**Product**
A collaborative robot arm on a cart that sands and grinds metal parts.

**Who needs it and why**
- Small fabrication shops and training workshops clean up welds and faces by hand. The work is dusty, tiring and uneven.
- They move the machine from bench to bench and have no robot programmer.

**Goals**
- A worker teaches a path by leading the arm by hand.
- People walk and work beside it, so the arm must notice contact.
- The grinding head can be taken off for repair as one unit.

**Targets**
- Payload: 20 kg at the tool flange, head included.
- Reach: at least 1,100 mm from the base's axis to the tool flange, also with the wrist turned square to the arm.
- Disc speed: 6,000 rpm.
- Pressing force: any set value up to 100 N in every attitude, steady within 10 N while the surface wanders by 15 mm.
- Cart: no more than 750 x 750 mm over everything fixed to it.
- Whole machine: under 300 kg.
- Stop: at rest within 1 s from full speed, at full reach and payload, without tipping. It stands free, but can also be fixed to the floor.

**Must fit**
- Tool flange to ISO 9409-1-50-4-M6.
- Fibre discs of 115 mm with a 22 mm bore, on M14 backing pads.
- Mains of 230 V, single phase, 20 A; about 2.5 kW in work.
- Air at 6 bar, up to 400 l/min.

**Environment**
- Indoors, on a level floor, in metal dust and sparks.

**Business**
- 50 machines a year.
- A premium product: safety and steady results come before price.
- The maker is a small machine builder. There is no money for hardened moulds or press tools, and two fitters build each machine.

# The design

**What the arm must hold**

The worst static case is the arm level at full stretch. I allow 8 kg for the head and 12.5 kg (123 N) at the disc. With these 20.5 kg some 1.5 m from the shoulder axis, the load asks about 302 N m. The links bring this to an estimated 465 N m at J2, and to 200 N m at J3.

The second case is a stop. J2 turns at 80°/s, or 1.4 rad/s. A ramp of 0.7 s is 2 rad/s², which leaves time inside the 1 s allowed.

**Pressing evenly on an uneven part**

The arm alone could press by controlling its joint torques, but then its whole inertia follows each bump. A spring under the head is light, but one of 5 N/mm changes the force by 75 N over 15 mm. I put an air cylinder and a 20 mm slide between flange and spindle, so only the spindle and its carriage follow the surface.

The disc is pressed down as the rod retracts. With a 25 mm bore and a 10 mm rod, 6 bar gives π/4 × (25² − 10²) × 0.6 = 247 N. Even lifting the whole 8 kg head overhead, 169 N would remain. Two 12 mm rails with four blocks guide the carriage. The rod floats sideways in its lug, so it can't fight the rails. A spring-applied lock holds the rod when air or current fails.

**Turning the disc**

An air motor of useful power would need well over 400 l/min. A servo spindle at 2.4 N m and 628 rad/s gives 1.5 kW. Its estimated loss of 170 W goes into 300 l/min of cooling air, which warms by about 28 K. The air runs through twelve grooves round the stator. Two angular contact bearings stand at the nose, near the disc, and a sliding, spring-loaded bearing at the top lets the shaft grow.

**Reach and the number of axes**

Five axes would place a round disc. A sixth lets the motor and its hoses turn away from the work. The upper arm is 710 mm and the forearm 540 mm. Stretched out, with 160 mm to the flange and a 150 mm side offset, the reach is √(1,410² + 150²) = 1,418 mm. With the wrist turned square it is still √(1,250² + 150²) = 1,259 mm.

**Six joints from four sizes of cartridge**

A planetary gear with 3 arcminutes of play would let the disc wander by 1.3 mm at 1.5 m. Strain wave gears avoid that and leave room for a hollow shaft. Each joint is one cartridge with motor, gear, crossed roller bearing, brake, encoder and torque sensor, tried on the bench before it goes into its link.

J1 and J2 use size 40, rated at 382 N m and 840 N m peak. J2's 465 N m is over that rating, which applies at 2,000 rpm, but under the gear's 586 N m limit for average torque. J3's 200 N m likewise lies between 178 and 281 N m. J4 needs an estimated 79 N m and J5 60 N m, against 87 N m each. J6 needs 12.5 × 9.81 × 0.172 = 21 N m against 31.

J2's motor must give 465/160 = 2.9 N m before gear losses; its heating has to be tested. Its 4 N m brake holds 640 N m through the gear.

For hand guiding and contact sensing, each output passes through a steel neck with a 1.2 mm wall and strain gauges. At J2 the shear is 465,000/(2π × 49.4² × 1.2) = 25 MPa, enough to measure. Motor current alone would hide light contact behind gear friction.

**Links for fifty arms a year**

Die casting needs the hard tools that the brief rules out, and welded tubes would need a jig and straightening for every link. The base and five links are sand cast in A356 round cores, with 2 mm of stock on machined faces. The upper arm has a 5 mm wall, the other four links 4 mm. At the upper arm's waist, even the full J2 moment gives only 465,000/(π × 51.5² × 5) = 11 MPa, against a fatigue strength of some 60 MPa for A356-T6. The ends, cut open under the covers, have still to be worked out.

Slanted covers open the links for screws and plugs. They are printed in PA12, which needs no mould. The cartridges' housings are turned from aluminium bar, with bearing seat and gear register cut in one chucking. Shafts and torque sensors are 42CrMo4.

**A small cart that doesn't tip**

Slowing the level arm adds about 115 N m to gravity. With the sideways inertia force 770 mm above the floor, a stop of J2 alone tips the cart by an estimated 670 N m. Take a light cart of 100 kg with 61 kg of arm and load, on feet 350 mm from its middle: it holds 161 × 9.81 × 0.35 = 553 N m. Fold-out legs would hold more, but people would trip over them or forget them.

So most of the weight goes low, and much of it forward: a 25 mm ballast plate, a 10 mm keel under it, and a counterweight under the front of the deck. With a smaller plate, a 30 mm keel and feet 250 mm from its middle, the cart would hold only 695 N m to the rear, where the arm stands nearest the edge. So the plate is 684 mm square, and carries the casters and their feet at 310 mm. Under 305 kg of machine and load this adds 305 × 9.81 × 0.06 = 180 N m. The thinner keel makes up for the steel in the wider plate and tray, and takes back about 20 N m, so by estimate the cart holds 850 N m. The tray covers the casters, so that nobody trips over them. Levelling casters lift it off its wheels. A floor bolt can pass through each column's foot.

Tray, columns, deck and cabinet are S235 sheet and plate, laser or plasma cut. Bends and welds replace press tools.

**Cables, hoses and dust**

The arm's harness runs inside, in six lengths that plug together at the joints, so one cartridge can come out without rewiring the rest. J6's tube has a 6 mm bore, and the spindle's motor cable alone is 7.5 mm thick. Spindle cables and air therefore go outside, in a 25 mm conduit.

O-rings, lip seals and foam gaskets close the arm. The slide's exhaust air blows out through a 0.4 mm gap round its carriage. The cabinet has filters on inlet and outlet.

**Stopping and power**

Stop button, guard and controller each have two channels to a bought safety relay. The disc is braked in 0.5 s and the arm in 0.7 s. After 1 s the contactors drop and the brakes close on standing motors. A buffer in the 24 V supply and the motors' own energy carry the same stop when the mains fails. Amplifier, spindle drive and supply can take 9 + 7 + 1.2 = 17.2 A.

**Assembly and service**

The cart is stacked from ballast to deck. The base is screwed to its adapter plate before J1 closes the way to its screws. Cartridges enter their links from the seams, the outer arm joins at J3, and the covers go on after a trial. The head follows, on four M6 screws and two dowels, and post and conduit come last. The conduit stays on the flange adapter, so the head leaves as one unit once its plugs, hoses and earth lead are off.

**Check against the brief**

- Payload: within the gears' average limits at every joint. J2 and J3 exceed their ratings at 2,000 rpm, so gear life and motor heat are to be tested.
- Reach: met, 1,418 mm stretched and 1,259 mm with the wrist square.
- Disc, flange and speed: met, with a 21.8 mm spigot in the disc's 22 mm bore, four M6 on a 50 mm circle, and 628 rad/s, or 6,000 rpm.
- Pressing force: met, at least 169 N against 100 N, over 20 mm of travel. Steadiness within 10 N is to be tested.
- Cart size: met, 730 x 730 mm over the tray. It covers the casters, whose wheels swing out 53 mm, to 363 mm from the middle.
- Mass: an estimated 290 kg, close to the limit. It must be weighed; a lighter cart would hold less against tipping.
- Stop: 0.7 s by design. Tipping takes 670 of about 850 N m, where feet at 250 mm would leave only 25 N m to spare. The margin must be tested. J1 and J3, stopping from full speed with J2, add to the 670 N m; their share is still to be calculated. If the sum passes 850 N m, the controller must limit the joints' speeds at long reach. If the amplifier fails, the brakes stop the arm abruptly and may still rock a free cart, though by less than the 2.6° estimated for feet at 250 mm. A machine that stays in one place should be bolted down. If a brake stop still lifts it, the arm must run slower at long reach.
- Mains: met on current, at 17.2 of 20 A. The 2.5 kW is to be measured.
- Air: cooling takes 300 of 400 l/min; the slide's use is to be tested.
- People nearby: missed for the disc without screens round it. The arm measures torque at every joint, but the force at which it notices a person is to be tested, and a bare disc still cuts. So each machine comes with bought, linked screens on wheels, with a gate. They plug into one rear socket. A bought box with stop, reset and start plugs into the other, and hangs outside the gate, where the whole space can be seen and nobody inside can reach it. In automatic running only this box resets and starts the machine, as the cart's own buttons stand inside the screens. Automatic running starts only with all links and the gate closed. The disc reaches about 1.65 m from the base's axis, so with 0.5 m to spare the screens stand 2.15 m from it. A handle inside opens the gate at any time, and stops the machine. From outside it stays locked until disc and arm are at rest: the safety relay frees it only after the disc's longest run-down without braking, which is to be measured. Turned to teaching, the mode key stops the disc and keeps the spindle drive's torque off. The model has only the two sockets and their leads: screens, gate lock and box aren't in it yet. The screens cost floor space and must be set up at each bench, but a scanner's field would cost more, as a person walking at 1.6 m/s comes 1.6 × 0.7 = 1.1 m closer while the arm stops.
- Head as one unit: met, by four M6 screws.
- Teaching by hand, and sealing against dust: to be tested.
- Sparks: not shown. The printed covers and the conduit near the disc must be tried in them, and need metal guards if they scorch.
- Two fitters: only with a hoist, as the ballast plate alone weighs 0.684² × 0.025 × 7,850 = 92 kg.
- Price: not costed.

The design also has software limits in place of hard stops on the arm, a conduit whose slack limits the joints' travel, a tool holder that is changed with spanners, and only 19 mm under the front skirt when the cart rolls on its wheels, which suits only smooth floors. The buyer must be asked whether theirs are. As a safeguard the software limits are missed: until they are safety-rated, with two readings of each angle, a fault could tear the spindle's cable and hoses. A second angle sensor and turn counter for each joint, and a controller that compares both readings, have still to be worked out, and the model doesn't have them.

design.py (build123d, millimetres) builds the pieces and their assembly, and ends with product, the parts list, where each made piece names the folder of its shop programs. Its other words: bodies: what moves as one, the first standing still; joins: how the copies of a body hold; joints: a tree, each at 0 in the pose drawn; stops: copies that meet at the end of a range; couples: gears, screws, belts and cables; cables: drawn only; order: each copy with the way it comes from, and how far; show: about six seconds of the product at work; yearly: how many are made in a year; spec: the ratings, loads, sizes and flows of such a product; drives: what moves each axis; tools: tool points with their payload; tolerances: datums, sizes and fits that matter, by piece. Part 1 of 5:

FILE: design.py
"""Robotic grinding cell: a six-axis collaborative arm with a compliant slide and a servo spindle, on a steel cart."""

import functools
import itertools
import math
from dataclasses import dataclass

from build123d import *


# ---------------------------------------------------------------- axes
SHOULDER_HEIGHT, UPPER_ARM, FOREARM, WRIST_OFFSET, FLANGE_REACH = 245, 710, 540, 150, 160
POSE = dict(J1=-84.5, J2=1.5, J3=28.5, J4=39, J5=-36.6, J6=-33)  # from upper arm upright, forearm level along +x
TRAVEL = dict(J1=180, J2=180, J3=270, J4=190, J5=180, J6=225)
SPEED = dict(J1=80, J2=80, J3=120, J4=112, J5=90, J6=112)
J1_SEAM, J2_SEAM, J3_SEAM, J4_SEAM, J5_SEAM, J6_SEAM = 105, 118, 86, 115, 70, 96
SEAM_GAP = 0.6

# ---------------------------------------------------------------- links
# A row is one oval section: its point on the inside of the bend, its point on the outside, and its half width.
SHOULDER_ROWS = ((-87, -143, 87, -143, 87), (-87, -122, 87, -88, 87), (-87, -103, 87, -30, 87), (-87, -91, 87, 30, 87), (-87, -85, 87, 86, 86),
                 (-92, -85, 28, 87, 85), (-100, -85, -30, 85, 85), (-110, -85, -78, 85, 85), (-121, -85, -121, 85, 85))
UPPER_ARM_ROWS = ((-115, 85, -115, -85, 85), (-119, 85, -158, -85, 85), (-122, 85, -205, -86, 85), (-124, 86, -260, -72, 84), (-124, 91, -292, -8, 82),
                  (-121, 108, -279, 68, 77), (-114, 150, -249, 145, 68), (-104, 230, -222, 230, 60), (-95, 320, -205, 320, 56), (-88, 410, -195, 410, 55),
                  (-84, 500, -190, 500, 55), (-84, 575, -191, 577, 58), (-88, 624, -196, 642, 63), (-91, 639, -199, 704, 66), (-90, 643, -178, 762, 67),
                  (-88, 643, -142, 778, 67), (-86, 643, -111, 777, 67), (-83, 643, -83, 777, 67))
ELBOW_ROWS = ((67, -89, -67, -89, 67), (67, -81, -67, -57, 67), (67, -73, -67, -22, 67), (67, -66, -67, 14, 66), (68, -62, -54, 54, 64),
              (71, -61, -12, 64, 62), (76, -61, 25, 61, 61), (82, -61, 58, 61, 61), (88, -61, 88, 61, 61))
FOREARM_ROWS = ((112, -60, 112, 60, 60), (165, -60, 165, 60, 60), (230, -57, 230, 57, 57), (310, -52, 310, 52, 52), (385, -49, 385, 50, 50), (440, -50, 450, 53, 51),
                (475, -53, 515, 64, 54), (485, -58, 576, 56, 55), (485, -63, 596, 8, 55), (485, -68, 595, -35, 55), (485, -73, 595, -73, 55))
WRIST_ROWS = ((55, 83, -55, 83, 55), (55, 72, -55, 52, 55), (55, 61, -55, 18, 55), (55, 53, -55, -16, 54), (57, 48, -42, -50, 52),
              (63, 47, 0, -51, 50), (73, 47, 36, -48, 48), (86, 47, 70, -47, 47), (99, 47, 99, -47, 47))
WALL, UPPER_ARM_WALL, COVER_WALL = 4, 5, 2.5
RIM, RIM_DEPTH, GASKET, GASKET_FREE, GASKET_IN, COVER_STOP = 9, 6, 1.3, 2, 1.4, 7  # the foam is squeezed by 35%
COVER_LIP, COVER_SCREW_IN, BOSS_D, BOSS_DEPTH, RECESS_D = 2.7, 7, 12, 12, 8
STOCK = 2  # left on the castings for machining
PILOT_PLAY, SKIRT_PLAY, OUT_PLATE = 0.08, 1.5, 9
PIN_PRESS, PIN_SLIP, PIN_OUT = -0.02, 0.03, 5  # a dowel's two reamed holes against its diameter, and how far it stands out
MARK_W, MARK_L, MARK_DEPTH = 1.5, 2.5, 1  # the zero notches on both sides of each joint's seam, by which its turn count is set
LENS_W, LENS_FROM, LENS_TO = 16, 20, 110

BASE_D, BASE_FOOT, BASE_NECK, BASE_WAIST, BASE_H, BASE_ROOM = 190, 22, 177, 163, 68, 132
BASE_PCD, BASE_SEAT, BASE_POCKET, BASE_FLAT, BASE_PORT = 170, 10, 16, 80, 26
BASE_PIN, BASE_PIN_PCD, BASE_PIN_L, BASE_PIN_OUT, DIAMOND_LAND, BASE_WAY = 8, 160, 32, 7, 1.2, 34
BOX_X, BOX_H, BOX_D, BOX_WALL, BOX_ROOM, BOX_SCREWS, BOX_SINK = (-30, 42), 44, 46, 8, (42, 28), (24, 16), 15
POWER_THREAD, POWER_TAP, POWER_BORE, POWER_OUT, POWER_ELBOW, SIGNAL_THREAD, SIGNAL_X = 32, (10.5, 13), 24, 24, (37, 30), 16, -4  # the two connectors sit on different faces of the box
J1_SPIGOT, J4_SPIGOT, J6_SPIGOT, SPIGOT_L = 150, 110, 86, 4
FLANGE_D, FLANGE_L, ISO_PCD, ISO_PILOT, ISO_PIN = 94, 34, 50, 31.5, 6  # ISO 9409-1-50-4-M6

TIE_PLATE_T, TIE_SCREW_R, DOME_R, DOME_EARS = 3, 45, 50.5, 55
CELL_D, CELL_L, CELL_AT, CELL_SLOT = 17, 45, ((54, -18), (54, 0)), 11
CELL_PAD, CELL_PAD_FREE = 2, 3
TIE_AT, TIE_SIDE = (79, 85, 91), 31

CLEARANCE = {2.5: 2.9, 3: 3.4, 4: 4.5, 5: 5.5, 6: 6.6, 8: 9, 10: 11, 12: 13.5}
PITCH = {2.5: 0.45, 3: 0.5, 4: 0.7, 5: 0.8, 6: 1, 8: 1.25, 10: 1.5, 12: 1.75, 14: 2, 16: 1.5, 20: 1.5, 25: 1.5, 32: 1.5}  # from M16 the fine threads of glands and connectors
CAP_HEAD = {2.5: (4.5, 2), 3: (5.5, 2.5), 4: (7, 3), 5: (8.5, 4), 6: (10, 5), 8: (13, 6), 10: (16, 8), 12: (18, 10)}  # head, key
BUTTON_HEAD = {2.5: (4.7, 1.5, 1.5), 3: (5.7, 1.65, 2), 4: (7.6, 2.2, 2.5), 5: (9.5, 2.75, 3), 6: (10.5, 3.3, 4), 8: (14, 4.4, 5)}  # head, height, key
SUNK_HEAD = {6: (13.44, 4), 8: (17.92, 5)}  # head, key
BALL_BEARINGS = {"6803": (17, 26, 5), "6804": (20, 32, 7), "6805": (25, 37, 7), "6806": (30, 42, 7), "6807": (35, 47, 7), "6808": (40, 52, 7),
                 "6003": (17, 35, 10), "7005": (25, 47, 12)}


@dataclass(frozen=True)
class Ring:
    """A circle of screws."""
    d: float
    length: float
    count: int
    pcd: float
    first: float = 0

    def at(self, z, up=1):
        return circle(self.pcd, z, [self.first + k * 360 / self.count for k in range(self.count)], up)

    def between(self, z, gaps, up=1, pcd=None):
        """Places midway between two screws."""
        return circle(pcd or self.pcd, z, [self.first + (k + 0.5) * 360 / self.count for k in gaps], up)


@dataclass
class Drive:
    """A joint cartridge. Z is its axis, 0 the seam of the link that holds it, and the output lies toward +Z"""
    size: int
    ratio: int
    rated: float
    peak: float
    spline_d: float
    spline_w: float
    cup_d: float
    cup_l: float
    boss_d: float
    boss_t: float
    boss_bore: float
    rollers: tuple
    flange_d: float
    neck_d: float
    out_d: float
    stator_d: float
    rotor_d: float
    stack: float
    front: str
    rear: str
    shaft_bore: float
    tube_d: float
    tube_bore: float
    brake_d: float
    brake_pcd: float
    brake_torque: float
    block_r: float
    pin_d: float
    mount: Ring
    spline: Ring
    cup: Ring
    hub: Ring
    out: Ring

    def __post_init__(self):
        self.pilot_d, self.gear_bore = self.spline_d + 1, self.cup_d + 4
        self.seat_depth = 2 * self.mount.d + (2 if self.mount.d > 4 else 4)
        self.z_flange = self.rollers[2] + 3
        self.z_out = self.z_flange + 16
        self.z_split = self.z_flange - CLAMP_PILOT
        self.z_skirt = self.z_flange + CLAMP_T + self.mount.d + 1
        self.z_gear = Z_CUP - self.cup_l
        self.z_spline = self.z_gear - self.spline_w
        self.z_plate = self.z_spline - PLATE_T
        self.z_stator = self.z_plate + PLATE_RECESS - WINDING_GAP
        self.z_ledge = self.z_stator - END_TURNS - self.stack
        self.z_wall = self.z_ledge - END_TURNS - WINDING_GAP
        self.z_brake = self.z_wall - END_WALL
        self.z_back = self.z_brake - BRAKE_W
        self.z_end = self.z_back - 5
        self.front_bore, self.rear_bore = BALL_BEARINGS[self.front][0], BALL_BEARINGS[self.rear][0]
        self.rotor_seat, self.tail_d = (self.front_bore + self.rear_bore) / 2, self.rear_bore - 0.5
        self.tail_flat = self.tail_d / 2 - 0.6
        self.nose_flat = self.front_bore / 2 - 1
        self.z_wave = self.z_spline + (12 if self.size > 17 else 9)
        self.z_nose = self.z_wave + 2
        self.shell_d = self.stator_d + (6 if self.size > 17 else 4.5)
        self.earth = (4, 8) if self.size > 17 else (3, 6)
        self.board_r = self.rear_bore / 2 + 5
        self.poles = 18 if self.size > 32 else 12
        self.guide_bore, self.tongue_x = self.tube_bore - 2 * (GUIDE_PLAY + GUIDE_WALL), self.tube_bore / 4

    def keepers(self, z):
        """The clamp ring's own two screws, which hold the cartridge together outside its link."""
        return self.mount.between(z, (1, 1 + self.mount.count // 2))

    def seat_pin(self, z, up=1):
        return self.mount.between(z, [0], up)

    def hub_pins(self, z):
        return self.hub.between(z, (0, self.hub.count // 2), pcd=max(self.hub.pcd, self.cup.pcd + self.cup.d + self.pin_d + 2))

    def out_pin(self, z, up=1):
        return self.out.between(z, [0], up)

    def earth_seat(self):
        """On a flat of the motor housing; X runs round the shell."""
        return Rot(Z=EARTH_ANGLE) * frame((self.shell_d / 2 - 1, 0, self.z_brake + END_WALL / 2), (0, -1, 0), (1, 0, 0))


Z_CUP, CLAMP_T, CLAMP_PILOT, PLATE_T, MOTOR_FLANGE, END_TURNS, END_WALL, BRAKE_W, SEAL_W = -2, 7, 2, 10, 6, 3, 9, 14, 5
BRAKE_SCREWS, LEAD_ANGLE, LEAD_HOLE, EARTH_ANGLE, LUG_T, LUG_L, O_RING_Z, O_RING_CORD = (90, 240, 300), 65, 4.8, 35, 0.8, 13, -6, 1.5
WINDING_GAP, STATOR_LEDGE, PLATE_RECESS, PLATE_PILOT = 2.5, 1, 0.5, 4  # a stator sits on its laminations, and its end turns keep this gap to all metal
RACE_GRIP, RACE_SLIP = 0.02, 0.01  # a ball bearing is pressed on one ring only, and the other slides
SNAP_T, SNAP_GROOVE, SNAP_DEPTH, SNAP_OUT, SNAP_SLIT, END_FLOAT = 0.8, 0.9, 0.7, 1.5, 2, 0.1  # the rotor shafts' retaining rings
NECK_WALL = 1.2
SEAL_STRETCH, SEAL_PRESS = 0.04, 0.6  # a V-ring's stretch on its tube, and how far its lip is pushed back
RACE_NIP = 0.03  # the crossed rollers' seats are faced this much under each bearing's measured width
BOARD_L, BOARD_W, BOARD_T, BOARD_HOLES, BOARD_CORNER, SPACER = 20, 32, 1.6, (4, 10.5), (4, 7), 2.5
MAGNET_W = 5  # the magnet ring stands out past the board's sensors, as the brake's steel back draws its field in
SOCKET_ROW, HARNESS_PLUG, GAUGE_PLUGS, MATED_H = 10, -7.9, (1, 8.9), 6.3  # JST SH; the row stands where the J5 cover leaves 10 over the board
BLOCK_L, BLOCK_H, PLUG_H, SOCKET_DEPTH, TOWER_BACK = 12, 8, 8, 5, 3
TOWERS = {18: (15, 20), 12: (12, 18)}  # by a plug block's power poles: width and height of the tower that its own trunks enter
GUIDE_PLAY, GUIDE_WALL, GUIDE_TIP, LIP_Z, LIP_R, SADDLE_T, SADDLE_TIE = 0.4, 1.1, 2, 6.5, 3, 3, 8  # the cable guide, from the brake's back
BUSH_L, BUSH_FLANGE, TONGUE_TIE, TONGUE_TOP, TIE_W, TIE_T = 6, 2, 5.5, 9, 2.8, 0.8  # the cable bush, from the torque sensor's face
# The power trunk and the signal trunk that go through each joint, and the side on which the first lies
TRUNKS = dict(J1=(7.7, 5, 1), J2=(7, 4.5, -1), J3=(6.2, 4.5, 1), J4=(5.3, 4, -1), J5=(3.8, 3.5, -1))
FOREARM_TRUNKS = (4.4, 3.5)
# Torques, pilots and holes are those of the CSG component sets; "rated" is the catalogue's, at 2000 rpm. Cap screws are of class 12.9.
SIZE_40 = Drive(40, 160, 382, 840, 135, 17, 104, 34, 68, 4, 32, (90, 130, 16), 157, 100, 120, 100, 64, 30, "6808", "6807", 30, 28, 25, 80, 72, 4, 33, 5,
                Ring(6, 40, 12, 146, 15), Ring(6, 45, 16, 120), Ring(10, 20, 8, 50), Ring(6, 20, 12, 77, 15), Ring(6, 16, 12, 108, 15))
SIZE_32 = Drive(32, 160, 178, 480, 110, 14, 83, 28, 54, 3, 26, (70, 100, 13), 126, 78, 96, 82, 52, 22, "6807", "6806", 25, 23, 20, 72, 64, 2, 29, 4,
                Ring(4, 35, 16, 119), Ring(5, 40, 16, 100), Ring(8, 16, 8, 40), Ring(5, 16, 12, 59, 15), Ring(5, 16, 12, 86, 15))
SIZE_25 = Drive(25, 120, 87, 217, 85, 10, 64, 24, 42, 3, 20, (50, 80, 13), 101, 58, 74, 60, 38, 20, "6806", "6805", 20, 18, 15, 62, 52, 1, 25, 3,
                Ring(4, 35, 8, 94), Ring(4, 35, 16, 75), Ring(6, 16, 8, 30), Ring(5, 16, 8, 42, 22.5), Ring(5, 16, 8, 66, 22.5))
SIZE_17 = Drive(17, 120, 31, 70, 60, 6.5, 45, 20, 29, 3, 10, (35, 60, 10), 80, 42, 58, 43, 28, 14, "6804", "6803", 10, 8, 6, 50, 36, 0.4, 19, 3,
                Ring(4, 30, 6, 72), Ring(3, 30, 16, 54), Ring(5, 12, 6, 19), Ring(5, 16, 6, 26, 30), Ring(3, 16, 8, ISO_PCD, 22.5))
DRIVES = (SIZE_40, SIZE_32, SIZE_25, SIZE_17)


@dataclass(frozen=True)
class Cover:
    """The slanted cut from a to b that parts a cover from its link, and the screws' shares of that way."""
    rows: tuple
    a: tuple
    b: tuple
    screws: tuple


COVERS = {"Shoulder": Cover(SHOULDER_ROWS, (-84, 85), (87, -84), (0.15, 0.5, 0.88)),
          "J2": Cover(UPPER_ARM_ROWS, (-200, -85), (-248, 140), (0, 0.25, 0.72, 1)),
          "J3": Cover(UPPER_ARM_ROWS, (-189, 615), (-140, 777), (0, 0.36, 0.8)),
          "Elbow": Cover(ELBOW_ROWS, (-67, -46), (56, 62), (0.38, 0.78)),
          "J5": Cover(FOREARM_ROWS, (445, 55), (595, -28), (0, 0.3, 0.68)),
          "Wrist": Cover(WRIST_ROWS, (60, -48), (-55, 32), (0.28, 0.7))}

# ---------------------------------------------------------------- head; X leaves the flange, Z runs up the spindle
SLIDE_T, SLIDE_W, SLIDE_Z, STROKE = 36, 96, (-70, 90), 20
SLIDE_BACK, SLIDE_FLOOR, SLIDE_POCKET, WIPE_GAP = 8, 14, (52, -57, 77), 0.4  # the purge air leaves through the gap round the carriage
HEAD_SCREWS, HEAD_PINS, HEAD_PIN, END_CAP_SCREWS = (38, (-60, 82)), ((38, -45), (-38, 60)), 5, 20
RAIL_Y, RAIL_L, RAIL_HOLES, GUIDE_Z, GUIDE_H, GUIDE_HOLES = 34, 115, (-47, -22, 3, 28, 53), (-24, 30), 13, (10, 7.5)  # MGN12
CARRIAGE_T, SHIELD_T, SHIELD_LAP, SHIELD_SCREWS = 8, 2, 4, (-41, -23, -5, 13, 31, 67)
CYLINDER_W, CYLINDER_L, CYLINDER_HOLES, CYLINDER_BORE, CYLINDER_PORTS, ROD_X = 40, 59, 13, 25, (33, 14.5), 28.5  # ISO 21287 body and holes
LUG_X, LUG_W, LUG_H, VALVE_AT, VALVE_W, SENSOR_AT, VALVE_FOOT, SCALE, GUIDE_SINK, GUIDE_THREAD = 20, 18, 10, (18, 50), 15, (-10, 64), 11, (6, 30, 1.5), 3, 3.5
RAIL_W, DATUM_H, DATUM_Z = 12, 2, (-44, 58)  # each rail is pushed against a shoulder, and both shoulders are cut in one set-up
LOCK_X, LOCK_W, LOCK_H, LOCK_PORT = (15, 45), 20, 16, (20, 10)  # the rod lock on the cylinder's head
ROD_END, ROD_WASHER, FLOAT_SLEEVE, FLOAT_HOLE, FLOAT_END, FLOAT_HEAD = 6, (6.4, 12, 1.6), 8, 9.5, 0.1, (13, 3, 11)  # the rod floats 0.75 each way in the lug
AIR_PORT, STROKE_WINDOW, STROKE_WINDOW_AT, RATING_PLATE, RATING_PLATE_AT = (21, 73), (12, 41, 1.5), (16, -32), (44, 38, 0.5), (-6, 26)
GLAND_AT, GLAND_BORE, GLAND_EAR, SIDE_PORT_X, SUPPLY_Z, SIGNAL_Z = (-71, 66), 19, 36, 21.5, 21, -9.5
SPINDLE_X, BLOCK_FRONT, SPINDLE_BLOCK_W, SPINDLE_BLOCK_Z, EAR_T, EAR_Y, EAR_Z = 104, 36, 76, (3, 50), 9, 43, (8, 45)
MOTOR_L, MOTOR_W, MOTOR_SPLIT, MOTOR_TOP, MOTOR_SCREWS = 90, 110, 70, 141, (34, 47)
SPINDLE_STATOR, SPINDLE_ROTOR, STATOR_Z, TOP_BEARING_Z = 80, 44, (74, 114), 123
STATOR_TURNS, ROTOR_BORE, ROTOR_SHAFT, ROTOR_COLLAR, ROTOR_KEY, KEY_SUNK, KEY_ROOM = (8, 5.5), 30, 20, (34, 3), (6, 20), 3.5, 2.8  # DIN 6885
AIR_GROOVES, AIR_GROOVE_D, PLENUM_H, SPRING_ROOM, SPRING_FREE, SPRING_T = 12, 5, 8, 0.8, 1.1, 0.4
MOTOR_PORTS, MOTOR_PORT_Z, MOTOR_EARTH_AT = dict(power=-20, feedback=1, outlet=22.5), 60, (-38, 105)
OUTLET_BORE, SHAFT_GAP, VENT_AT = 11, 0.2, (-8, 26.5)  # what leaks through the gap round the shaft leaves by the vent, above the nose bearings
RATING_SCREWS, PRY_SLOT, PRY_Y, PRY_X = (19, 16), (6, 2.5, 2), 34, 24
NOSE_D, NOSE_Z, NOSE_BEARING_Z, CAP_T, NOSE_PCD = 70, -68, -66, 8, 58
CLAMP_D, CLAMP_Z, CLAMP_SCREWS = 84, (-59, -48), 14
SHAFT_STEP_Z, SHAFT_D, COLLAR_D, COLLAR_Z, HUB_Z, HUB_D, DISC_Z, DISC_D = -77, 22, 30, (-138, -123), -150, 40, -173, 115
SHAFT_NOSE, COLLAR_GROOVE = COLLAR_Z[1], (28.6, COLLAR_Z[1] - 4, COLLAR_Z[1] - 2)
SHAFT_FLATS, SHAFT_FLATS_Z = 19, (-89, -79)  # a spanner holds the shaft while holder and lock nut are tightened
DISC_SINK, DISC_DISH = 5, (38, 56)  # the nut draws the disc's middle into the pad, and lies behind the grinding face

# ---------------------------------------------------------------- cart
CART_W, CART_D, DECK_Z, DECK_T, CORNER_R = 640, 600, 505, 6, 30
TRAY_W, TRAY_Z, TRAY_T, TRAY_EDGE, SKIRT_Z, SKIRT_X = 722, 86, 4, 57, 23, (175, 207)
BALLAST_T, BALLAST_W, KEEL_W, KEEL_Y, KEEL_T = 25, 684, 350, (-295, 175), 10  # the weight lies forward, against the arm's reach to the rear
COLUMN_W, COLUMN_D, COLUMN_T, END_PLATE_T = 80, 165, 3, 8
COLUMN_HOLE_Z, DECK_SCREWS, FOOT_SCREWS = 273, ((18, -25), (18, 25)), ((22, -55), (22, 55))
ANCHOR_X, ANCHOR_D = 56, 12  # a bolt into the floor can go down through each column's foot
STRIP_W, STRIP_Z, STRIP_X, STRIP_HOLES, RACK_Y, RACK_HOLES = 26, (128, 458), 36, (166, 200, 399, 433), 39, (285, 17.5, 8)
TRAY_HOLES = (160, 65)
RAIL_H, RAIL_T, RAIL_PLAY, WELD_GAP, SIDE_RAIL_L, SIDE_SCREWS = 40, 6, 1, 0.5, 292, (-95, 95)
BEAM_X, BEAM, BACKING_W, BACKING_Y, BACKING_T = 172, 40, 304, (-222, 225), 15
WEIGHT_W, WEIGHT_Y, WEIGHT_T, WEIGHT_SCREWS, WEIGHT_NOTCH = 300, (-246, -6), 25, (120, 70), 30
CASTER_X, CASTER_Y = 310, 310  # the wheels swing out 53, and stay under the tray
ARM_Y, ADAPTER, ADAPTER_T, ADAPTER_SCREWS = 105, 190, 20, 35
ADAPTER_WINDOW, DECK_HOLE, DECK_HOLES = 124, 36, dict(power=(-79, 270), signal=(-12, 272))
BUTTON_Z, BUTTONS, STOP_X, PANEL_HOLE = 479, dict(green=-76, blue=-27, red=20), 58, 22.3
BUTTON_BOX_X, BUTTON_BOX_SCREWS = (-104, 106), ((-97, -10), (-97, 10), (-3, -10), (-3, 10), (99, -10), (99, 10))
HANDLE_X, HANDLE_SPAN, RAIL_HOLE_UP = 172, 94, 5
PANEL_T, PANEL_Y, PANEL_Z, PANEL_NOTCH, PANEL_TAB = 3, (-140, 128), (383, 453), (-104, -87, 403), 48
POST_X, POST, POST_Z, POST_SCREWS, CONDUIT_D = 172, 30, (445, 648), (468, 490), 25
POST_PLATE = (28, 42, 4)  # spreads the screws' load over the profile's corners
CABINET_X, CABINET_W, CABINET_Y, CABINET_H, CABINET_T, CABINET_END, CABINET_LIP = 15, 360, (-235, 42), 370, 2, 3, 20
DOOR_SCREWS_X, DOOR_SCREWS_Z, CABINET_FEET = 169, (25, 185, 345), (140, 100)
DOOR_GAP, DOOR_FOAM, DOOR_FOAM_W = 2, 3, 5  # spacers set the gap, so the foam is squeezed by a third
COMPUTER_AT, COMPUTER, COMPUTER_PORTS, PORT_OUT = (-73, 248), (120, 50, 180), (-35, 0, 35), 21
PLUG_BOOTS, SWITCH_PANEL = dict(network=(12, 38), supply=(7, 16)), ((7, 123), (143, 334), 1)
BREAKER_AT, KEY_AT, SOCKET_AT, PORT_AT, DOOR_HOLES = (72, 269), (92, 197), (158, 274), (156, 248), ((-137, 400), (-137, 384))
AIR_X, AIR_T, AIR_FOOT, AIR_SCREWS, AIR_FEET, AIR_OUTLET = 219, 6, (29, 44), ((-30, 255), (88, 255)), (40, 70), (112, 250)
AIR_INLET, G_QUARTER = (-66, 222), (13.16, 1.337)  # G1/4
# Units on the cabinet's back wall: middle x, middle z, width, depth, height, grams
UNITS = {"Servo amplifier": (-45, 175, 200, 130, 140, 4200), "Robot controller": (-45, 330, 200, 100, 110, 2600), "Spindle drive": (98, 180, 66, 140, 150, 1500),
         "Power supply": (161, 170, 54, 125, 124, 900), "Contactors": (120, 305, 90, 85, 78, 720), "Safety relay": (122, 399, 45, 120, 100, 350)}
ARM_HOLE, CONDUIT_HOLE, REAR_HOLE_Z, ENTRY_D, FITTING_D = -50, 25, 420, 36, 32
ENTRY_WAYS = dict(power=(-7, 5, 11), signal=(6, 7, 7.5), hose=(11.5, -1, 4), cooling=(5, -8, 6), valve=(-5, -9, 4))  # right, up and diameter
ROOF_HOLE, BUTTON_WIRE, ROOF_PITCH = 14, 1.4, 1.8
ROOF_WAYS = {(pair, side): ((pair - 2) * ROOF_PITCH, side * ROOF_PITCH / 2, BUTTON_WIRE) for pair in range(5) for side in (-1, 1)}
FAN, FAN_AT, FAN_SCREWS, VENT, VENT_COUNT, OUTLET_Z = 120, (-152, 200), 52.5, (80, 5), 11, 380
GUARD_SOCKETS = ((162, 420), (162, 385))  # for the screens round the work, and for the box with stop, reset and start outside their gate
INLET_AT, EARTH_AT, TOOTHED_T = (-127, 420), (-92, 400), 0.6
INNER_STUD, OUTER_STUD, DOOR_STUD, TRAY_STUD, STUD_L, CLINCH_HOLE = (-92, 428), (-92, 370), (-50, 300), (-60, 100), 16, 5.4


# ================================================================ sketches and features
def circle(pcd, z, angles, up=1):
    """Places on a circle, each with its Z pointing out of the work."""
    return [Pos(pcd / 2 * math.cos(math.radians(a)), pcd / 2 * math.sin(math.radians(a)), z) * Rot(0 if up > 0 else 180, 0, 0) for a in angles]


def facing(point, way):
    return Location(Plane(point, z_dir=way))


def frame(origin, x, z):
    return Location(Plane(origin, x_dir=x, z_dir=z))


def within(outer, places):
    return [outer * p for p in places]


def broken(corners, edge):
    """The corners (diameter, z, and a chamfer of its own if any) as (radius, z), with each outside corner chamfered."""
    points = [(c[0] / 2, c[1]) for c in corners]
    turn = sum(a[0] * b[1] - b[0] * a[1] for a, b in zip(points, points[1:] + points[:1]))
    out = []
    for a, p, b, corner in zip(points[-1:] + points, points, points[1:] + points[:1], corners):
        la, lb = math.dist(a, p), math.dist(p, b)
        bend = ((p[0] - a[0]) * (b[1] - p[1]) - (p[1] - a[1]) * (b[0] - p[0])) / la / lb * math.copysign(1, turn)
        c = corner[2] if len(corner) > 2 else min(edge, 0.4 * la, 0.4 * lb)
        if bend > 0.9 and p[0] > 0 and c:
            out += [(p[0] + (q[0] - p[0]) * c / l, p[1] + (q[1] - p[1]) * c / l) for q, l in ((a, la), (b, lb))]
        else:
            out.append(p)
    return out


def outline(points, plane=Plane.XY, radius=0):
    with BuildSketch(plane) as sketch:
        Polygon(*points, align=None)
        if radius:
            fillet(sketch.vertices(), radius)
    return sketch.sketch


def rounded(w, h, r, plane=Plane.XY, at=(0, 0)):
    with BuildSketch(plane) as sketch:
        with Locations(at):
            RectangleRounded(w, h, r)
    return sketch.sketch


def turn(*corners, edge=0.5, mode=Mode.ADD):
    revolve(outline(broken(corners, edge), Plane.XZ), Axis.Z, mode=mode)


def sleeve(bore, outside, z0, z1, edge=0.3):
    turn((bore, z0), (outside, z0), (outside, z1), (bore, z1), edge=edge)


def block(x, y, z, mode=Mode.ADD):
    with Locations((min(x), min(y), min(z))):
        Box(abs(x[1] - x[0]), abs(y[1] - y[0]), abs(z[1] - z[0]), align=Align.MIN, mode=mode)


def pegs(places, d, height):
    with Locations(*places):
        Cylinder(d / 2, height, align=(Align.CENTER, Align.CENTER, Align.MIN))


def drill(places, d, depth):
    with Locations(*places):
        Cylinder(d / 2, depth, align=(Align.CENTER, Align.CENTER, Align.MAX), mode=Mode.SUBTRACT)


def clear(places, d, depth):
    drill(places, CLEARANCE[d], depth)


def tap(places, d, depth):
    """A blind thread, drilled three pitches deeper."""
    drill(places, d, depth)
    drill(places, round(d - PITCH[d] + 0.01, 1), depth + 3 * PITCH[d])


def ream(places, d, depth):
    """A blind dowel hole, drilled 0.2 smaller and 2 deeper."""
    drill(places, d, depth)
    drill(places, round(d - 0.2, 1), depth + 2)


def notch(place, d):
    """A zero notch on the X side of a rim of that diameter, in the face that looks along Z."""
    extrude(rounded(10, MARK_W, MARK_W / 2 - 0.01, Plane(place), (d / 2 - MARK_L + 5, 0)), -MARK_DEPTH, mode=Mode.SUBTRACT)


def threads(places, d, depth, male=False, pitch=None):
    return [{"male": male, "d": d, "pitch": pitch or PITCH[d], "from": spot(p, 0, 0, 0), "to": spot(p, 0, 0, -depth)} for p in places]


def spot(place, *point):
    return [round(v, 3) for v in (place * Pos(*point)).position]


def way(place, *vector):
    return [round(v, 5) for v in ((place * Pos(*vector)).position - place.position).normalized()]


def slab(place, z0, z1, size=700):
    return Solid.make_box(size, size, z1 - z0, Plane((-size / 2, -size / 2, z0))).moved(place)


def drum(place, d, z0, z1):
    return Solid.make_cylinder(d / 2, z1 - z0, Plane((0, 0, z0))).moved(place)


def oval(row, before, after, wall):
    """Middle, direction and half axes of a section that lies wall under the skin."""
    length = math.dist(row[:2], row[2:4])
    ux, uy = (row[2] - row[0]) / length, (row[3] - row[1]) / length
    inner, outer = (wall * math.dist(before[k:k + 2], after[k:k + 2]) / abs((after[k] - before[k]) * uy - (after[k + 1] - before[k + 1]) * ux) for k in (0, 2))
    half = (length - inner - outer) / 2
    return row[0] + ux * (inner + half), row[1] + uy * (inner + half), ux, uy, half, row[4] - wall


def ovals(rows, wall=0.0, steps=2):
    """Sections along the smooth curves that the rows steer."""
    padded = [[2 * a - b for a, b in zip(rows[0], rows[1])], *rows, [2 * a - b for a, b in zip(rows[-1], rows[-2])]]

    def row_at(s):
        k = min(max(int(s), 0), len(rows) - 2)
        t = s - k
        shares = ((1 - t) ** 3, 3 * t ** 3 - 6 * t * t + 4, -3 * t ** 3 + 3 * t * t + 3 * t + 1, t ** 3)
        return [sum(f * r[c] for f, r in zip(shares, padded[k:k + 4])) / 6 for c in range(5)]

    return [oval(row_at(k / steps), row_at(k / steps - 0.1), row_at(k / steps + 0.1), wall) for k in range((len(rows) - 1) * steps + 1)]


def oval_wire(x, y, ux, uy, a, b):
    step = math.pi / 12
    point = lambda k: Vector(x - ux * a * math.cos(k * step), y - uy * a * math.cos(k * step), b * math.sin(k * step))
    slope = lambda k: Vector(ux * a * math.sin(k * step), uy * a * math.sin(k * step), b * math.cos(k * step)) * step
    return Wire([Edge.make_spline([point(k) for k in range(s, s + 9)], [slope(s), slope(s + 8)], parameters=list(range(9)), scale=False) for s in (0, 8, 16)])


@functools.cache
def skin(rows, wall=0.0):
    return Solid.make_loft([oval_wire(*o) for o in ovals(rows, wall)])


def cover_frame(cover):
    """X runs along the cut, Z points away from the link."""
    run = Vector(*cover.b) - Vector(*cover.a)
    return frame(cover.a, run, (-run.Y, run.X, 0))


@functools.cache
def rim_line(cover, inset):
    """Half of the egg-shaped outline in which the cut meets a surface inset under the skin, from tip to tip."""
    length = math.dist(cover.a, cover.b)
    tx, ty = (cover.b[0] - cover.a[0]) / length, (cover.b[1] - cover.a[1]) / length
    hits = []
    for x, y, ux, uy, a, b in ovals(cover.rows, inset, 60):
        rate = a * (uy * tx - ux * ty)
        s = ((x - cover.a[0]) * ty - (y - cover.a[1]) * tx) / rate if rate > 1 else 9
        hits.append((s, (x + ux * a * s - cover.a[0]) * tx + (y + uy * a * s - cover.a[1]) * ty, b))
    line = []
    for (s, u, b), (s2, u2, _) in zip(hits, hits[1:]):
        if abs(s) < 1:
            line.append((u, b * math.sqrt(1 - s * s)))
        if (s - 1) * (s2 - 1) < 0:
            line.append((u + (u2 - u) * (1 - s) / (s2 - s), 0))
    return line


def egg(cover, inset, z=0.0):
    line = rim_line(cover, inset)
    step = sum(map(math.dist, line, line[1:])) / 16
    half = [line[0]]
    for p in line[1:-1]:
        if math.dist(p, half[-1]) > step and math.dist(p, line[-1]) > step / 2:
            half.append(p)
    points = half + [line[-1]] + [(u, -v) for u, v in half[:0:-1]]
    return Face(Wire([Edge.make_spline([(u, v, z) for u, v in points], periodic=True)]))


def cover_screws(cover, z=0.0):
    line = rim_line(cover, COVER_SCREW_IN)
    found = [min(line, key=lambda p: abs(p[0] - line[0][0] - share * (line[-1][0] - line[0][0]))) for share in cover.screws]
    return [Pos(round(u, 1), side * round(v, 1), z) for u, v in found for side in ((1, -1) if v else (1,))]


# ================================================================ frames of the links and their joints
DECK_UNDER = DECK_Z - DECK_T
ACROSS = frame((0, 0, 0), (0, 1, 0), (1, 0, 0))
CART = Location()
BASE = Pos(0, ARM_Y, DECK_Z + ADAPTER_T)
AXIS_1 = BASE * Pos(0, 0, SHOULDER_HEIGHT) * Rot(Z=POSE["J1"])
AXIS_2 = AXIS_1 * Rot(Y=POSE["J2"])
SHOULDER, UPPER = AXIS_1 * ACROSS, AXIS_2 * ACROSS
ELBOW = AXIS_2 * Pos(0, 0, UPPER_ARM) * Rot(Y=POSE["J3"])
FORE = ELBOW * Rot(X=POSE["J4"])
WRIST = FORE * Pos(FOREARM, 0, 0) * Rot(Y=POSE["J5"]) * Pos(0, -WRIST_OFFSET, 0)
TOOL = WRIST * Rot(X=POSE["J6"]) * Pos(FLANGE_REACH, 0, 0)
SPINDLE = TOOL * Pos(SPINDLE_X, 0, 0)

# Each cartridge as the link that holds it sees it, and as the link on its output sees it.
J2_CLOCK = math.radians(30)
SEATS = dict(J1=frame((0, J1_SEAM - SHOULDER_HEIGHT, 0), (-1, 0, 0), (0, -1, 0)), J2=frame((-J2_SEAM, 0, 0), (0, math.cos(J2_CLOCK), -math.sin(J2_CLOCK)), (1, 0, 0)),
             J3=frame((0, -J3_SEAM, 0), (1, 0, 0), (0, -1, 0)), J4=frame((J4_SEAM, 0, 0), (0, 1, 0), (-1, 0, 0)),
             J5=frame((FOREARM, -J5_SEAM, 0), (-1, 0, 0), (0, -1, 0)), J6=frame((J6_SEAM, 0, 0), (0, 1, 0), (1, 0, 0)))
OUTS = dict(J1=frame((0, 0, J1_SEAM), (1, 0, 0), (0, 0, -1)), J2=frame((-J2_SEAM, 0, 0), (0, 1, 0), (1, 0, 0)),
            J3=frame((-J3_SEAM, UPPER_ARM, 0), (0, 1, 0), (-1, 0, 0)), J4=frame((J4_SEAM, 0, 0), (0, 1, 0), (-1, 0, 0)),
            J5=frame((0, WRIST_OFFSET - J5_SEAM, 0), (1, 0, 0), (0, -1, 0)), J6=frame((J6_SEAM - FLANGE_REACH, 0, 0), (0, 1, 0), (1, 0, 0)))
DRIVE = dict(J1=SIZE_40, J2=SIZE_40, J3=SIZE_32, J4=SIZE_25, J5=SIZE_25, J6=SIZE_17)
BARREL = dict(J1=174, J2=170, J3=134, J4=120, J5=110, J6=94)
MARKS = dict(J1=(-90, 0), J2=(120, 90), J3=(90, 0), J4=(-90, -90), J5=(-90, 90), J6=(90, 90))  # the zero notch's angle on the seat's side and on the output's


def seat_mark(joint):
    return SEATS[joint] * Rot(Z=MARKS[joint][0])


def out_mark(joint):
    return OUTS[joint] * Pos(0, 0, SEAM_GAP) * Rot(Z=MARKS[joint][1]) * Rot(X=180)


@dataclass(frozen=True)
class Link:
    """A cast link: its skin, its covers, the joints whose cartridges it holds and those on whose outputs it is screwed."""
    rows: tuple
    covers: tuple
    seats: tuple
    outs: tuple
    wall: float = WALL


LINKS = {"Shoulder": Link(SHOULDER_ROWS, ("Shoulder",), ("J1",), ("J2",)), "Upper arm": Link(UPPER_ARM_ROWS, ("J2", "J3"), ("J2",), ("J3",), UPPER_ARM_WALL),
         "Elbow": Link(ELBOW_ROWS, ("Elbow",), ("J3",), ("J4",)), "Forearm": Link(FOREARM_ROWS, ("J5",), ("J4", "J5"), ()),
         "Wrist": Link(WRIST_ROWS, ("Wrist",), ("J6",), ("J5",))}


# ================================================================ links and covers
def out_face(joint):
    """How far from the seam the output link begins: a green ring stands in for the skirt at J4."""
    return DRIVE[joint].z_out - 2 if joint == "J4" else SEAM_GAP


def out_window(j):
    return j.out.pcd - CAP_HEAD[j.out.d][0] - 6


@functools.cache
def link_room(link):
    """The hollow of a link as it is cast, with stock in the bores."""
    beyond = 10
    with BuildPart() as room:
        add(skin(link.rows, link.wall))
        for cover in (COVERS[name] for name in link.covers):
            at = cover_frame(cover)
            add(slab(at, -RIM_DEPTH, 200), mode=Mode.SUBTRACT)
        for joint in link.seats:
            add(drum(SEATS[joint], BARREL[joint] - 3, -DRIVE[joint].seat_depth, 10), mode=Mode.SUBTRACT)
        for joint in link.outs:
            add(drum(OUTS[joint], BARREL[joint] - 3, -10, DRIVE[joint].z_out + OUT_PLATE), mode=Mode.SUBTRACT)
        for cover in (COVERS[name] for name in link.covers):
            at = cover_frame(cover)
            extrude(egg(cover, RIM, -RIM_DEPTH - 0.5).moved(at), RIM_DEPTH + 0.5 + beyond, dir=way(at, 0, 0, 1))
            drill(within(at, cover_screws(cover, STOCK)), BOSS_D, BOSS_DEPTH + STOCK)
        for joint in link.seats:
            j = DRIVE[joint]
            add(drum(SEATS[joint], j.pilot_d - 2 * STOCK, -j.seat_depth - 1, beyond))
            add(drum(SEATS[joint], j.spline_d + 2, j.z_plate - MOTOR_FLANGE - 1, -j.seat_depth))
        for joint in link.outs:
            j = DRIVE[joint]
            add(drum(OUTS[joint], out_window(j), out_face(joint) - beyond, j.z_out + OUT_PLATE + 1))
            if joint != "J4":
                add(drum(OUTS[joint], j.flange_d + SKIRT_PLAY - 2 * STOCK, -beyond, j.z_skirt - STOCK))
    return room.part


def make_link(link):
    with BuildPart() as part:
        add(skin(link.rows))
        for name in link.covers:
            add(slab(cover_frame(COVERS[name]), 0, 200), mode=Mode.SUBTRACT)
        for joint in link.seats:
            add(drum(SEATS[joint], BARREL[joint] + 10, 0, 10), mode=Mode.SUBTRACT)
        for joint in link.outs:
            add(drum(OUTS[joint], BARREL[joint] + 8, out_face(joint) - 6, out_face(joint)), mode=Mode.SUBTRACT)
        add(link_room(link), mode=Mode.SUBTRACT)
        for joint in link.seats:
            j, at = DRIVE[joint], SEATS[joint]
            with Locations(at):
                add(bore_tool((j.pilot_d, -j.seat_depth - 0.5), (j.pilot_d, -0.5), (j.pilot_d + 2, 0.5)), mode=Mode.SUBTRACT)
            drill(within(at, j.mount.at(0)), j.mount.d, j.seat_depth + 0.01)
            ream(within(at, j.seat_pin(0)), j.pin_d + PIN_SLIP, PIN_OUT + 1)
            notch(seat_mark(joint), BARREL[joint])
        for joint in link.outs:
            j, at = DRIVE[joint], OUTS[joint]
            if joint == "J4":
                add(drum(at, BARREL[joint] + 8, out_face(joint) - 1, out_face(joint) + SPIGOT_L) - drum(at, J4_SPIGOT, 0, 50), mode=Mode.SUBTRACT)
            else:
                add(drum(at, j.flange_d + SKIRT_PLAY, 0, j.z_skirt), mode=Mode.SUBTRACT)
                notch(out_mark(joint), BARREL[joint])
            add(drum(at, j.out_d + PILOT_PLAY, 0, j.z_out), mode=Mode.SUBTRACT)
            clear(within(at, j.out.at(j.z_out, -1)), j.out.d, OUT_PLATE + 0.01)
            drill(within(at, j.out_pin(j.z_out, -1)), j.pin_d + PIN_SLIP, OUT_PLATE + 0.01)
        for cover in (COVERS[name] for name in link.covers):
            drill(within(cover_frame(cover), cover_screws(cover)), 4, 8)
            drill(within(cover_frame(cover), cover_screws(cover)), 3.3, 10)
    return part.part


def bore_tool(*corners):
    return Solid.revolve(Face(Wire.make_polygon([(0, 0, corners[0][1]), *((d / 2, 0, z) for d, z in corners), (0, 0, corners[-1][1])])), 360, Axis.Z)


def make_shoulder():
    return make_link(LINKS["Shoulder"])


def make_upper_arm():
    return make_link(LINKS["Upper arm"])


def make_elbow():
    return make_link(LINKS["Elbow"])


def make_forearm():
    return make_link(LINKS["Forearm"])


def make_wrist():
    return make_link(LINKS["Wrist"])


def cap_of(cover, wall, z):
    """What lies beyond the cut, in the cover's own frame."""
    return (skin(cover.rows, wall).moved(cover_frame(cover).inverse()) & slab(Location(), z, 200)).solid()


def lens_slot(play):
    """The strip over the shoulder's crown that the status light fills."""
    inward = cover_frame(COVERS["Shoulder"]).inverse()
    at = inward * frame((20, (LENS_FROM + LENS_TO) / 2, 0), (0, 1, 0), (1, 0, 0))
    with BuildSketch(Plane(at)) as slot:
        SlotOverall(LENS_TO - LENS_FROM - 2 * play, LENS_W - 2 * play)
    return slot.sketch


SHOULDER_COVER_ROLL = Rot(X=45)  # the widest cover stands cornerwise in the printer


def make_cover(name):
    cover, top = COVERS[name], GASKET + COVER_LIP
    with BuildPart() as room:
        add(cap_of(cover, COVER_WALL, top))
        extrude(egg(cover, RIM), top + 0.3, dir=(0, 0, 1))
        drill(cover_screws(cover, 60), BOSS_D - 1, 61)
    with BuildPart() as part:
        add(cap_of(cover, 0.0, GASKET))
        add(room.part, mode=Mode.SUBTRACT)
        pegs(cover_screws(cover), COVER_STOP, GASKET + 1)  # these seat on the casting, and set the gasket's squeeze
        clear(cover_screws(cover, top), 4, top)
        drill(cover_screws(cover, top + 80), RECESS_D, 80)
        if name == "Shoulder":
            extrude(lens_slot(0), 80, mode=Mode.SUBTRACT)
            add(part.part.moved(SHOULDER_COVER_ROLL), mode=Mode.REPLACE)
    return part.part


LAMP_AT = cover_frame(COVERS["Shoulder"]).inverse() * frame((76, 35, 0), (0, 1, 0), (-1, 0, 0))


def make_status_lens():
    cover = COVERS["Shoulder"]
    with BuildPart() as part:
        extrude(lens_slot(0.05), 80)
        add(cap_of(cover, 0.0, 10), mode=Mode.INTERSECT)
        add(cap_of(cover, COVER_WALL, 9), mode=Mode.SUBTRACT)
        pegs([LAMP_AT * Pos(0, 0, -8.5)], 9, 8.5)
        drill([LAMP_AT], 5.1, 7)
    return part.part


def make_status_lamp():
    with BuildPart() as part:
        turn((0, -6.5), (5, -6.5, 1.5), (5, 0), (5.8, 0), (5.8, 1), (0, 1), edge=0)
    return part.part


def make_gasket(name):
    """Drawn at its free thickness; it runs on round the inner side of each screw."""
    cover = COVERS[name]
    with BuildPart() as part:
        extrude(egg(cover, GASKET_IN), GASKET_FREE, dir=(0, 0, 1))
        extrude(egg(cover, RIM), GASKET_FREE, dir=(0, 0, 1), mode=Mode.SUBTRACT)
        pegs(cover_screws(cover), BOSS_D - 1, GASKET_FREE)
        drill(cover_screws(cover, GASKET_FREE), COVER_STOP + 0.2, GASKET_FREE)
    return part.part


BASE_TOP = J1_SEAM - SIZE_40.z_out + 2
BASE_BOLTS = circle(BASE_PCD, BASE_SEAT, (45, 135, 225, 315))
BASE_PINS = circle(BASE_PIN_PCD, 0, (0, 180))
BOX_FRAME = frame((0, BASE_FLAT, BASE_PORT), (-1, 0, 0), (0, 1, 0))
BOX_EARTH = frame((12, BOX_H / 2, 16), (0, 0, 1), (0, 1, 0))
POWER_PORT, SIGNAL_SEAT = frame((BOX_X[1], 0, POWER_OUT), (0, 0, 1), (1, 0, 0)), Pos(SIGNAL_X, 0, BOX_D)
BOX_HOLES = [Pos(sx * BOX_SCREWS[0], sy * BOX_SCREWS[1]) for sx in (-1, 1) for sy in (-1, 1)]

def base_section():
    j, face = SIZE_40, J1_SEAM - SIZE_40.z_out
    return [(BASE_ROOM, 0), (BASE_D, 0), (BASE_D, BASE_FOOT, 2.5), (BASE_NECK, BASE_FOOT), (BASE_WAIST, BASE_H, 0), (J1_SPIGOT, BASE_H), (J1_SPIGOT, BASE_TOP),
            (j.out_d + PILOT_PLAY, BASE_TOP), (j.out_d + PILOT_PLAY, face), (out_window(j), face), (out_window(j), face - OUT_PLATE), (BASE_ROOM, face - OUT_PLATE)]


def make_base():
    j = SIZE_40
    with BuildPart() as part:
        turn(*base_section())
        clear(within(OUTS["J1"], j.out.at(j.z_out, -1)), j.out.d, OUT_PLATE)
        drill(within(OUTS["J1"], j.out_pin(j.z_out, -1)), j.pin_d + PIN_SLIP, OUT_PLATE)
        ream([p * Rot(X=180) for p in BASE_PINS], BASE_PIN + PIN_SLIP, BASE_PIN_OUT + 1)
        drill(within(Pos(0, 0, BASE_H), BASE_BOLTS), BASE_POCKET, BASE_H)
        clear(BASE_BOLTS, 8, BASE_SEAT)
        block((-60, 60), (BASE_FLAT, BASE_D), (0, BASE_H), Mode.SUBTRACT)  # seat of the connector box
        drill([BOX_FRAME], BASE_WAY, 20)
        tap(within(BOX_FRAME, BOX_HOLES), 4, 11)
    return part.part


def make_connector_box():
    left, right = BOX_X
    with BuildPart() as part:
        extrude(rounded(right - left, BOX_H, 2, at=((left + right) / 2, 0)), BOX_D)
        extrude(rounded(*BOX_ROOM, 7.5), BOX_D - BOX_WALL, mode=Mode.SUBTRACT)
        clear(within(Pos(0, 0, BOX_D), BOX_HOLES), 4, BOX_D)
        drill(within(Pos(0, 0, BOX_D), BOX_HOLES), 8, BOX_SINK)
        drill([SIGNAL_SEAT], SIGNAL_THREAD, BOX_WALL)
        drill([POWER_PORT], POWER_THREAD, POWER_TAP[0])
        drill([POWER_PORT], POWER_THREAD - PITCH[POWER_THREAD], POWER_TAP[1])
        drill([POWER_PORT], POWER_BORE, right - 10)
        drill([BOX_EARTH], 4, (BOX_H - BOX_ROOM[1]) / 2)  # the earth terminal's seat is left bare
    return part.part


def make_signal_connector():
    d = SIGNAL_THREAD
    with BuildPart() as part:
        turn((d - 5, -BOX_WALL), (d, -BOX_WALL), (d, 0), (d + 4, 0), (d + 4, 4), (d, 4), (d, 8), (d + 3, 8), (d + 3, 18), (d - 2, 20), (d - 2, 26), (0, 26), (0, -2), (d - 5, -2))
    return part.part


def make_power_connector():
    """The socket with its coupling ring and angled plug; the mouth looks along X."""
    d, (reach, outlet) = POWER_THREAD, POWER_ELBOW
    with BuildPart() as part:
        turn((POWER_BORE, -BOX_WALL), (d, -BOX_WALL), (d, 0), (d + 6, 0), (d + 6, 4), (d, 4), (d, 8), (d + 8, 8), (d + 8, 22), (d, 22), (d, reach + 14, 4), (0, reach + 14), (0, -2), (POWER_BORE, -2))
        pegs([frame((0, 0, reach), (0, 1, 0), (1, 0, 0))], 20, outlet)
    return part.part


# Each green ring in the frame of the link that it is bonded on; the bonding jig sets its zero notch by that link's dowel hole.
RINGS = dict(J1=Pos(0, 0, BASE_H), J4=OUTS["J4"] * Pos(0, 0, out_face("J4") + SPIGOT_L) * Rot(X=180), J6=frame((-FLANGE_L, 0, 0), (0, 0, 1), (-1, 0, 0)))


def ring_mark(joint):
    return RINGS[joint].inverse() * out_mark(joint)


def make_j1_ring():
    top, skirt = J1_SEAM - SEAM_GAP - BASE_H, SIZE_40.flange_d + SKIRT_PLAY
    with BuildPart() as part:
        turn((J1_SPIGOT + 0.1, 0), (BASE_WAIST, 0), (BARREL["J1"], top - 9), (BARREL["J1"], top), (skirt + 6, top), (skirt, BASE_TOP - BASE_H), (J1_SPIGOT + 0.1, BASE_TOP - BASE_H))
        notch(ring_mark("J1"), BARREL["J1"])
    return part.part


def make_j4_ring():
    length = out_face("J4") + SPIGOT_L - SEAM_GAP
    with BuildPart() as part:
        turn((J4_SPIGOT + 0.1, 0), (BARREL["J4"] + 2, 0), (BARREL["J4"], length), (J4_SPIGOT + 3, length), (J4_SPIGOT + 3, 6), (J4_SPIGOT + 0.1, 6))
        notch(ring_mark("J4"), BARREL["J4"])
    return part.part


def make_j6_ring():
    with BuildPart() as part:
        sleeve(J6_SPIGOT + 0.1, BARREL["J6"], 0, FLANGE_REACH - FLANGE_L - J6_SEAM - SEAM_GAP, 0.5)
        notch(ring_mark("J6"), BARREL["J6"])
    return part.part


ISO_HOLES = circle(ISO_PCD, 0, (45, 135, 225, 315))
FLANGE_FRAME = frame((0, 0, 0), (0, 0, 1), (1, 0, 0))
FLANGE_OUT = J6_SEAM + SIZE_17.z_out - FLANGE_REACH


def make_tool_flange():
    j, skirt = SIZE_17, FLANGE_OUT - 8
    with BuildPart() as part:
        turn((ISO_PILOT, 0), (FLANGE_D, 0, 2), (FLANGE_D, -FLANGE_L), (J6_SPIGOT, -FLANGE_L), (J6_SPIGOT, skirt), (j.flange_d + SKIRT_PLAY, skirt), (j.flange_d + SKIRT_PLAY, FLANGE_OUT - 2),
             (j.out_d + PILOT_PLAY, FLANGE_OUT - 2), (j.out_d + PILOT_PLAY, FLANGE_OUT), (ISO_PILOT, FLANGE_OUT))  # ISO 9409-1-50-4-M6
        tap(ISO_HOLES, 6, 14)
        ream(circle(ISO_PCD, 0, [0]), ISO_PIN + PIN_SLIP, 8)
        ream(within(FLANGE_FRAME.inverse() * OUTS["J6"], j.out_pin(j.z_out, -1)), j.pin_d + PIN_SLIP, PIN_OUT + 1)
        clear(j.out.at(0), j.out.d, -FLANGE_OUT)
        drill(j.out.at(0), 6.5, -FLANGE_OUT - OUT_PLATE)
    return part.part


# ================================================================ joint cartridges
def make_gear_housing(j):
    bore, outside, width = j.rollers
    groove = j.pilot_d - 2.4
    with BuildPart() as part:
        turn((j.gear_bore, j.z_gear), (j.spline_d, j.z_gear), (j.spline_d, -11), (j.pilot_d - PILOT_PLAY, -10), (j.pilot_d - PILOT_PLAY, O_RING_Z - 1, 0), (groove, O_RING_Z - 1),
             (groove, O_RING_Z + 1), (j.pilot_d - PILOT_PLAY, O_RING_Z + 1, 0), (j.pilot_d - PILOT_PLAY, 0), (j.flange_d, 0), (j.flange_d, j.z_split), (outside + 0.01, j.z_split),
             (outside + 0.01, 3 + RACE_NIP), (outside - 5, 3 + RACE_NIP), (outside - 5, 2), (j.gear_bore, 2))
        clear(j.mount.at(j.z_split), j.mount.d, j.z_split)
        tap(j.keepers(j.z_split), 3, 8)
        ream(j.seat_pin(0, -1), j.pin_d + PIN_PRESS, PIN_OUT)
        tap(j.spline.at(j.z_gear, -1), j.spline.d, j.spline.length - j.spline_w - PLATE_T - MOTOR_FLANGE + 1.5)
    return part.part


def make_o_ring(j):
    with BuildPart() as part:
        with Locations((0, 0, O_RING_Z)):
            Torus(j.pilot_d / 2 - 0.6, O_RING_CORD / 2)
    return part.part


def make_roller_ring(j, outer):
    bore, outside, width = j.rollers
    middle = (bore + outside) / 2
    with BuildPart() as part:
        sleeve(*((middle + 0.1, outside) if outer else (bore, middle)), 3, j.z_flange, 0.6)
    return part.part


def seal_d(j):
    return j.neck_d + 10


def make_clamp_ring(j):
    """Its recess is centred on the bearing's outer ring."""
    z, top, pilot, relief = j.z_flange, j.z_flange + CLAMP_T, j.rollers[1] + 0.03, (j.rollers[0] + j.rollers[1]) / 2 + 4
    with BuildPart() as part:
        turn((relief, z), (pilot, z), (pilot, j.z_split), (j.flange_d, j.z_split), (j.flange_d, top), (seal_d(j), top), (seal_d(j), top - SEAL_W), (j.neck_d + 3, top - SEAL_W),
             (j.neck_d + 3, z + 0.5), (relief, z + 0.5))
        clear(j.mount.at(top), j.mount.d, CLAMP_T + CLAMP_PILOT)
        clear(j.keepers(top), 3, CLAMP_T + CLAMP_PILOT)
    return part.part


def make_lip_seal(j):
    z0, z1, d = j.z_flange + CLAMP_T - SEAL_W, j.z_flange + CLAMP_T, j.neck_d
    with BuildPart() as part:
        turn((seal_d(j) + 0.04, z0, 0.4), (seal_d(j) + 0.04, z1), (d + 2, z1), (d - 0.04, z0 + 1.5), (d - 0.04, z0 + 0.8), (d + 3, z0 + 0.8), (d + 4, z1 - 1.5), (d + 7, z1 - 1.5), (d + 7, z0), edge=0)
    return part.part


def make_output_hub(j):
    """Its spigot centres the flexspline, and is turned true to the bearing's seat."""
    bore, spigot, low = j.rollers[0], j.boss_bore - 0.01, Z_CUP - j.boss_t + 0.5
    with BuildPart() as part:
        turn((j.tube_d + 0.1, low, 0.2), (spigot, low, 0.3), (spigot, Z_CUP), (bore + 7, Z_CUP), (bore + 7, 3 + RACE_NIP), (bore - 0.01, 3 + RACE_NIP), (bore - 0.01, j.z_flange - 2),
             (j.tube_d + 0.1, j.z_flange - 2))
        for ring in (j.cup, j.hub):
            drill(ring.at(j.z_flange - 2), ring.d, j.z_flange - 2 - Z_CUP)
        ream(j.hub_pins(j.z_flange - 2), j.pin_d + PIN_PRESS, PIN_OUT)
    return part.part


def neck_bore(j):
    return j.neck_d - 2 * NECK_WALL


def make_torque_sensor(j):
    """The thin neck between its two flanges twists under load, and carries the strain gauges."""
    z, bore = j.z_flange, j.rollers[0] - 0.04
    with BuildPart() as part:
        turn((j.tube_d + 1, z - 2), (bore, z - 2), (bore, z), (j.neck_d, z), (j.neck_d, z + 8), (j.out_d, z + 8), (j.out_d, j.z_out), (neck_bore(j), j.z_out), (neck_bore(j), z + 4), (j.tube_d + 1, z + 4))
        clear(j.hub.at(z + 4), j.hub.d, 6)
        drill(j.out.at(j.z_out), j.out.d, 8)
        drill(j.hub_pins(z + 4), j.pin_d + PIN_SLIP, 6)
        drill(j.out_pin(j.z_out), j.pin_d + PIN_PRESS, 8)
    return part.part


def make_strain_gauges(j):
    """Two separate bridges, each with its gauges on opposite sides of the neck, so that bending cancels."""
    with BuildPart() as part:
        sleeve(neck_bore(j) - 0.7, neck_bore(j) - 0.1, j.z_flange + 4.2, j.z_flange + 8, 0)
    return part.part


def make_cable_tube(j):
    with BuildPart() as part:
        sleeve(j.tube_bore, j.tube_d, j.z_end - 1, j.z_flange - 2, 0)
    return part.part


def make_bore_seal(j):
    """Drawn free. Stretched over the cable tube, its lip runs on the rotor shaft's nose, and keeps the grease out of the hollow shaft."""
    d, z, (wall, width) = j.tube_d, j.z_nose, (4, 6) if j.tube_d > 19 else (3, 4.5)
    bore, rim = round(d * (1 - SEAL_STRETCH), 1), d + 2 * wall
    with BuildPart() as part:
        turn((bore, z + width), (d + wall, z + width), (rim, z + 2.4), (d + wall, z + 2.4), (rim, z + 1), (rim, z - SEAL_PRESS), (rim - 2.4, z - SEAL_PRESS), (bore, z + 1.6), edge=0)
    return part.part


def make_flexspline(j):
    floor = Z_CUP - j.boss_t
    with BuildPart() as part:
        turn((j.boss_bore, Z_CUP), (j.boss_d, Z_CUP), (j.boss_d, floor + 0.8), (j.cup_d, floor + 0.8), (j.cup_d, j.z_spline + 0.5), (j.cup_d - 1.6, j.z_spline + 0.5), (j.cup_d - 1.6, floor), (j.boss_bore, floor), edge=0)
        clear(j.cup.at(Z_CUP), j.cup.d, j.boss_t)
    return part.part


def make_circular_spline(j):
    register = j.gear_bore - 0.03
    with BuildPart() as part:
        turn((j.cup_d + 0.2, j.z_gear + 2), (register, j.z_gear + 2), (register, j.z_gear), (j.spline_d, j.z_gear), (j.spline_d, j.z_spline), (register, j.z_spline), (register, j.z_spline - 2),
             (j.cup_d + 0.2, j.z_spline - 2), edge=0.3)
        clear(j.spline.at(j.z_gear), j.spline.d, j.spline_w)
    return part.part
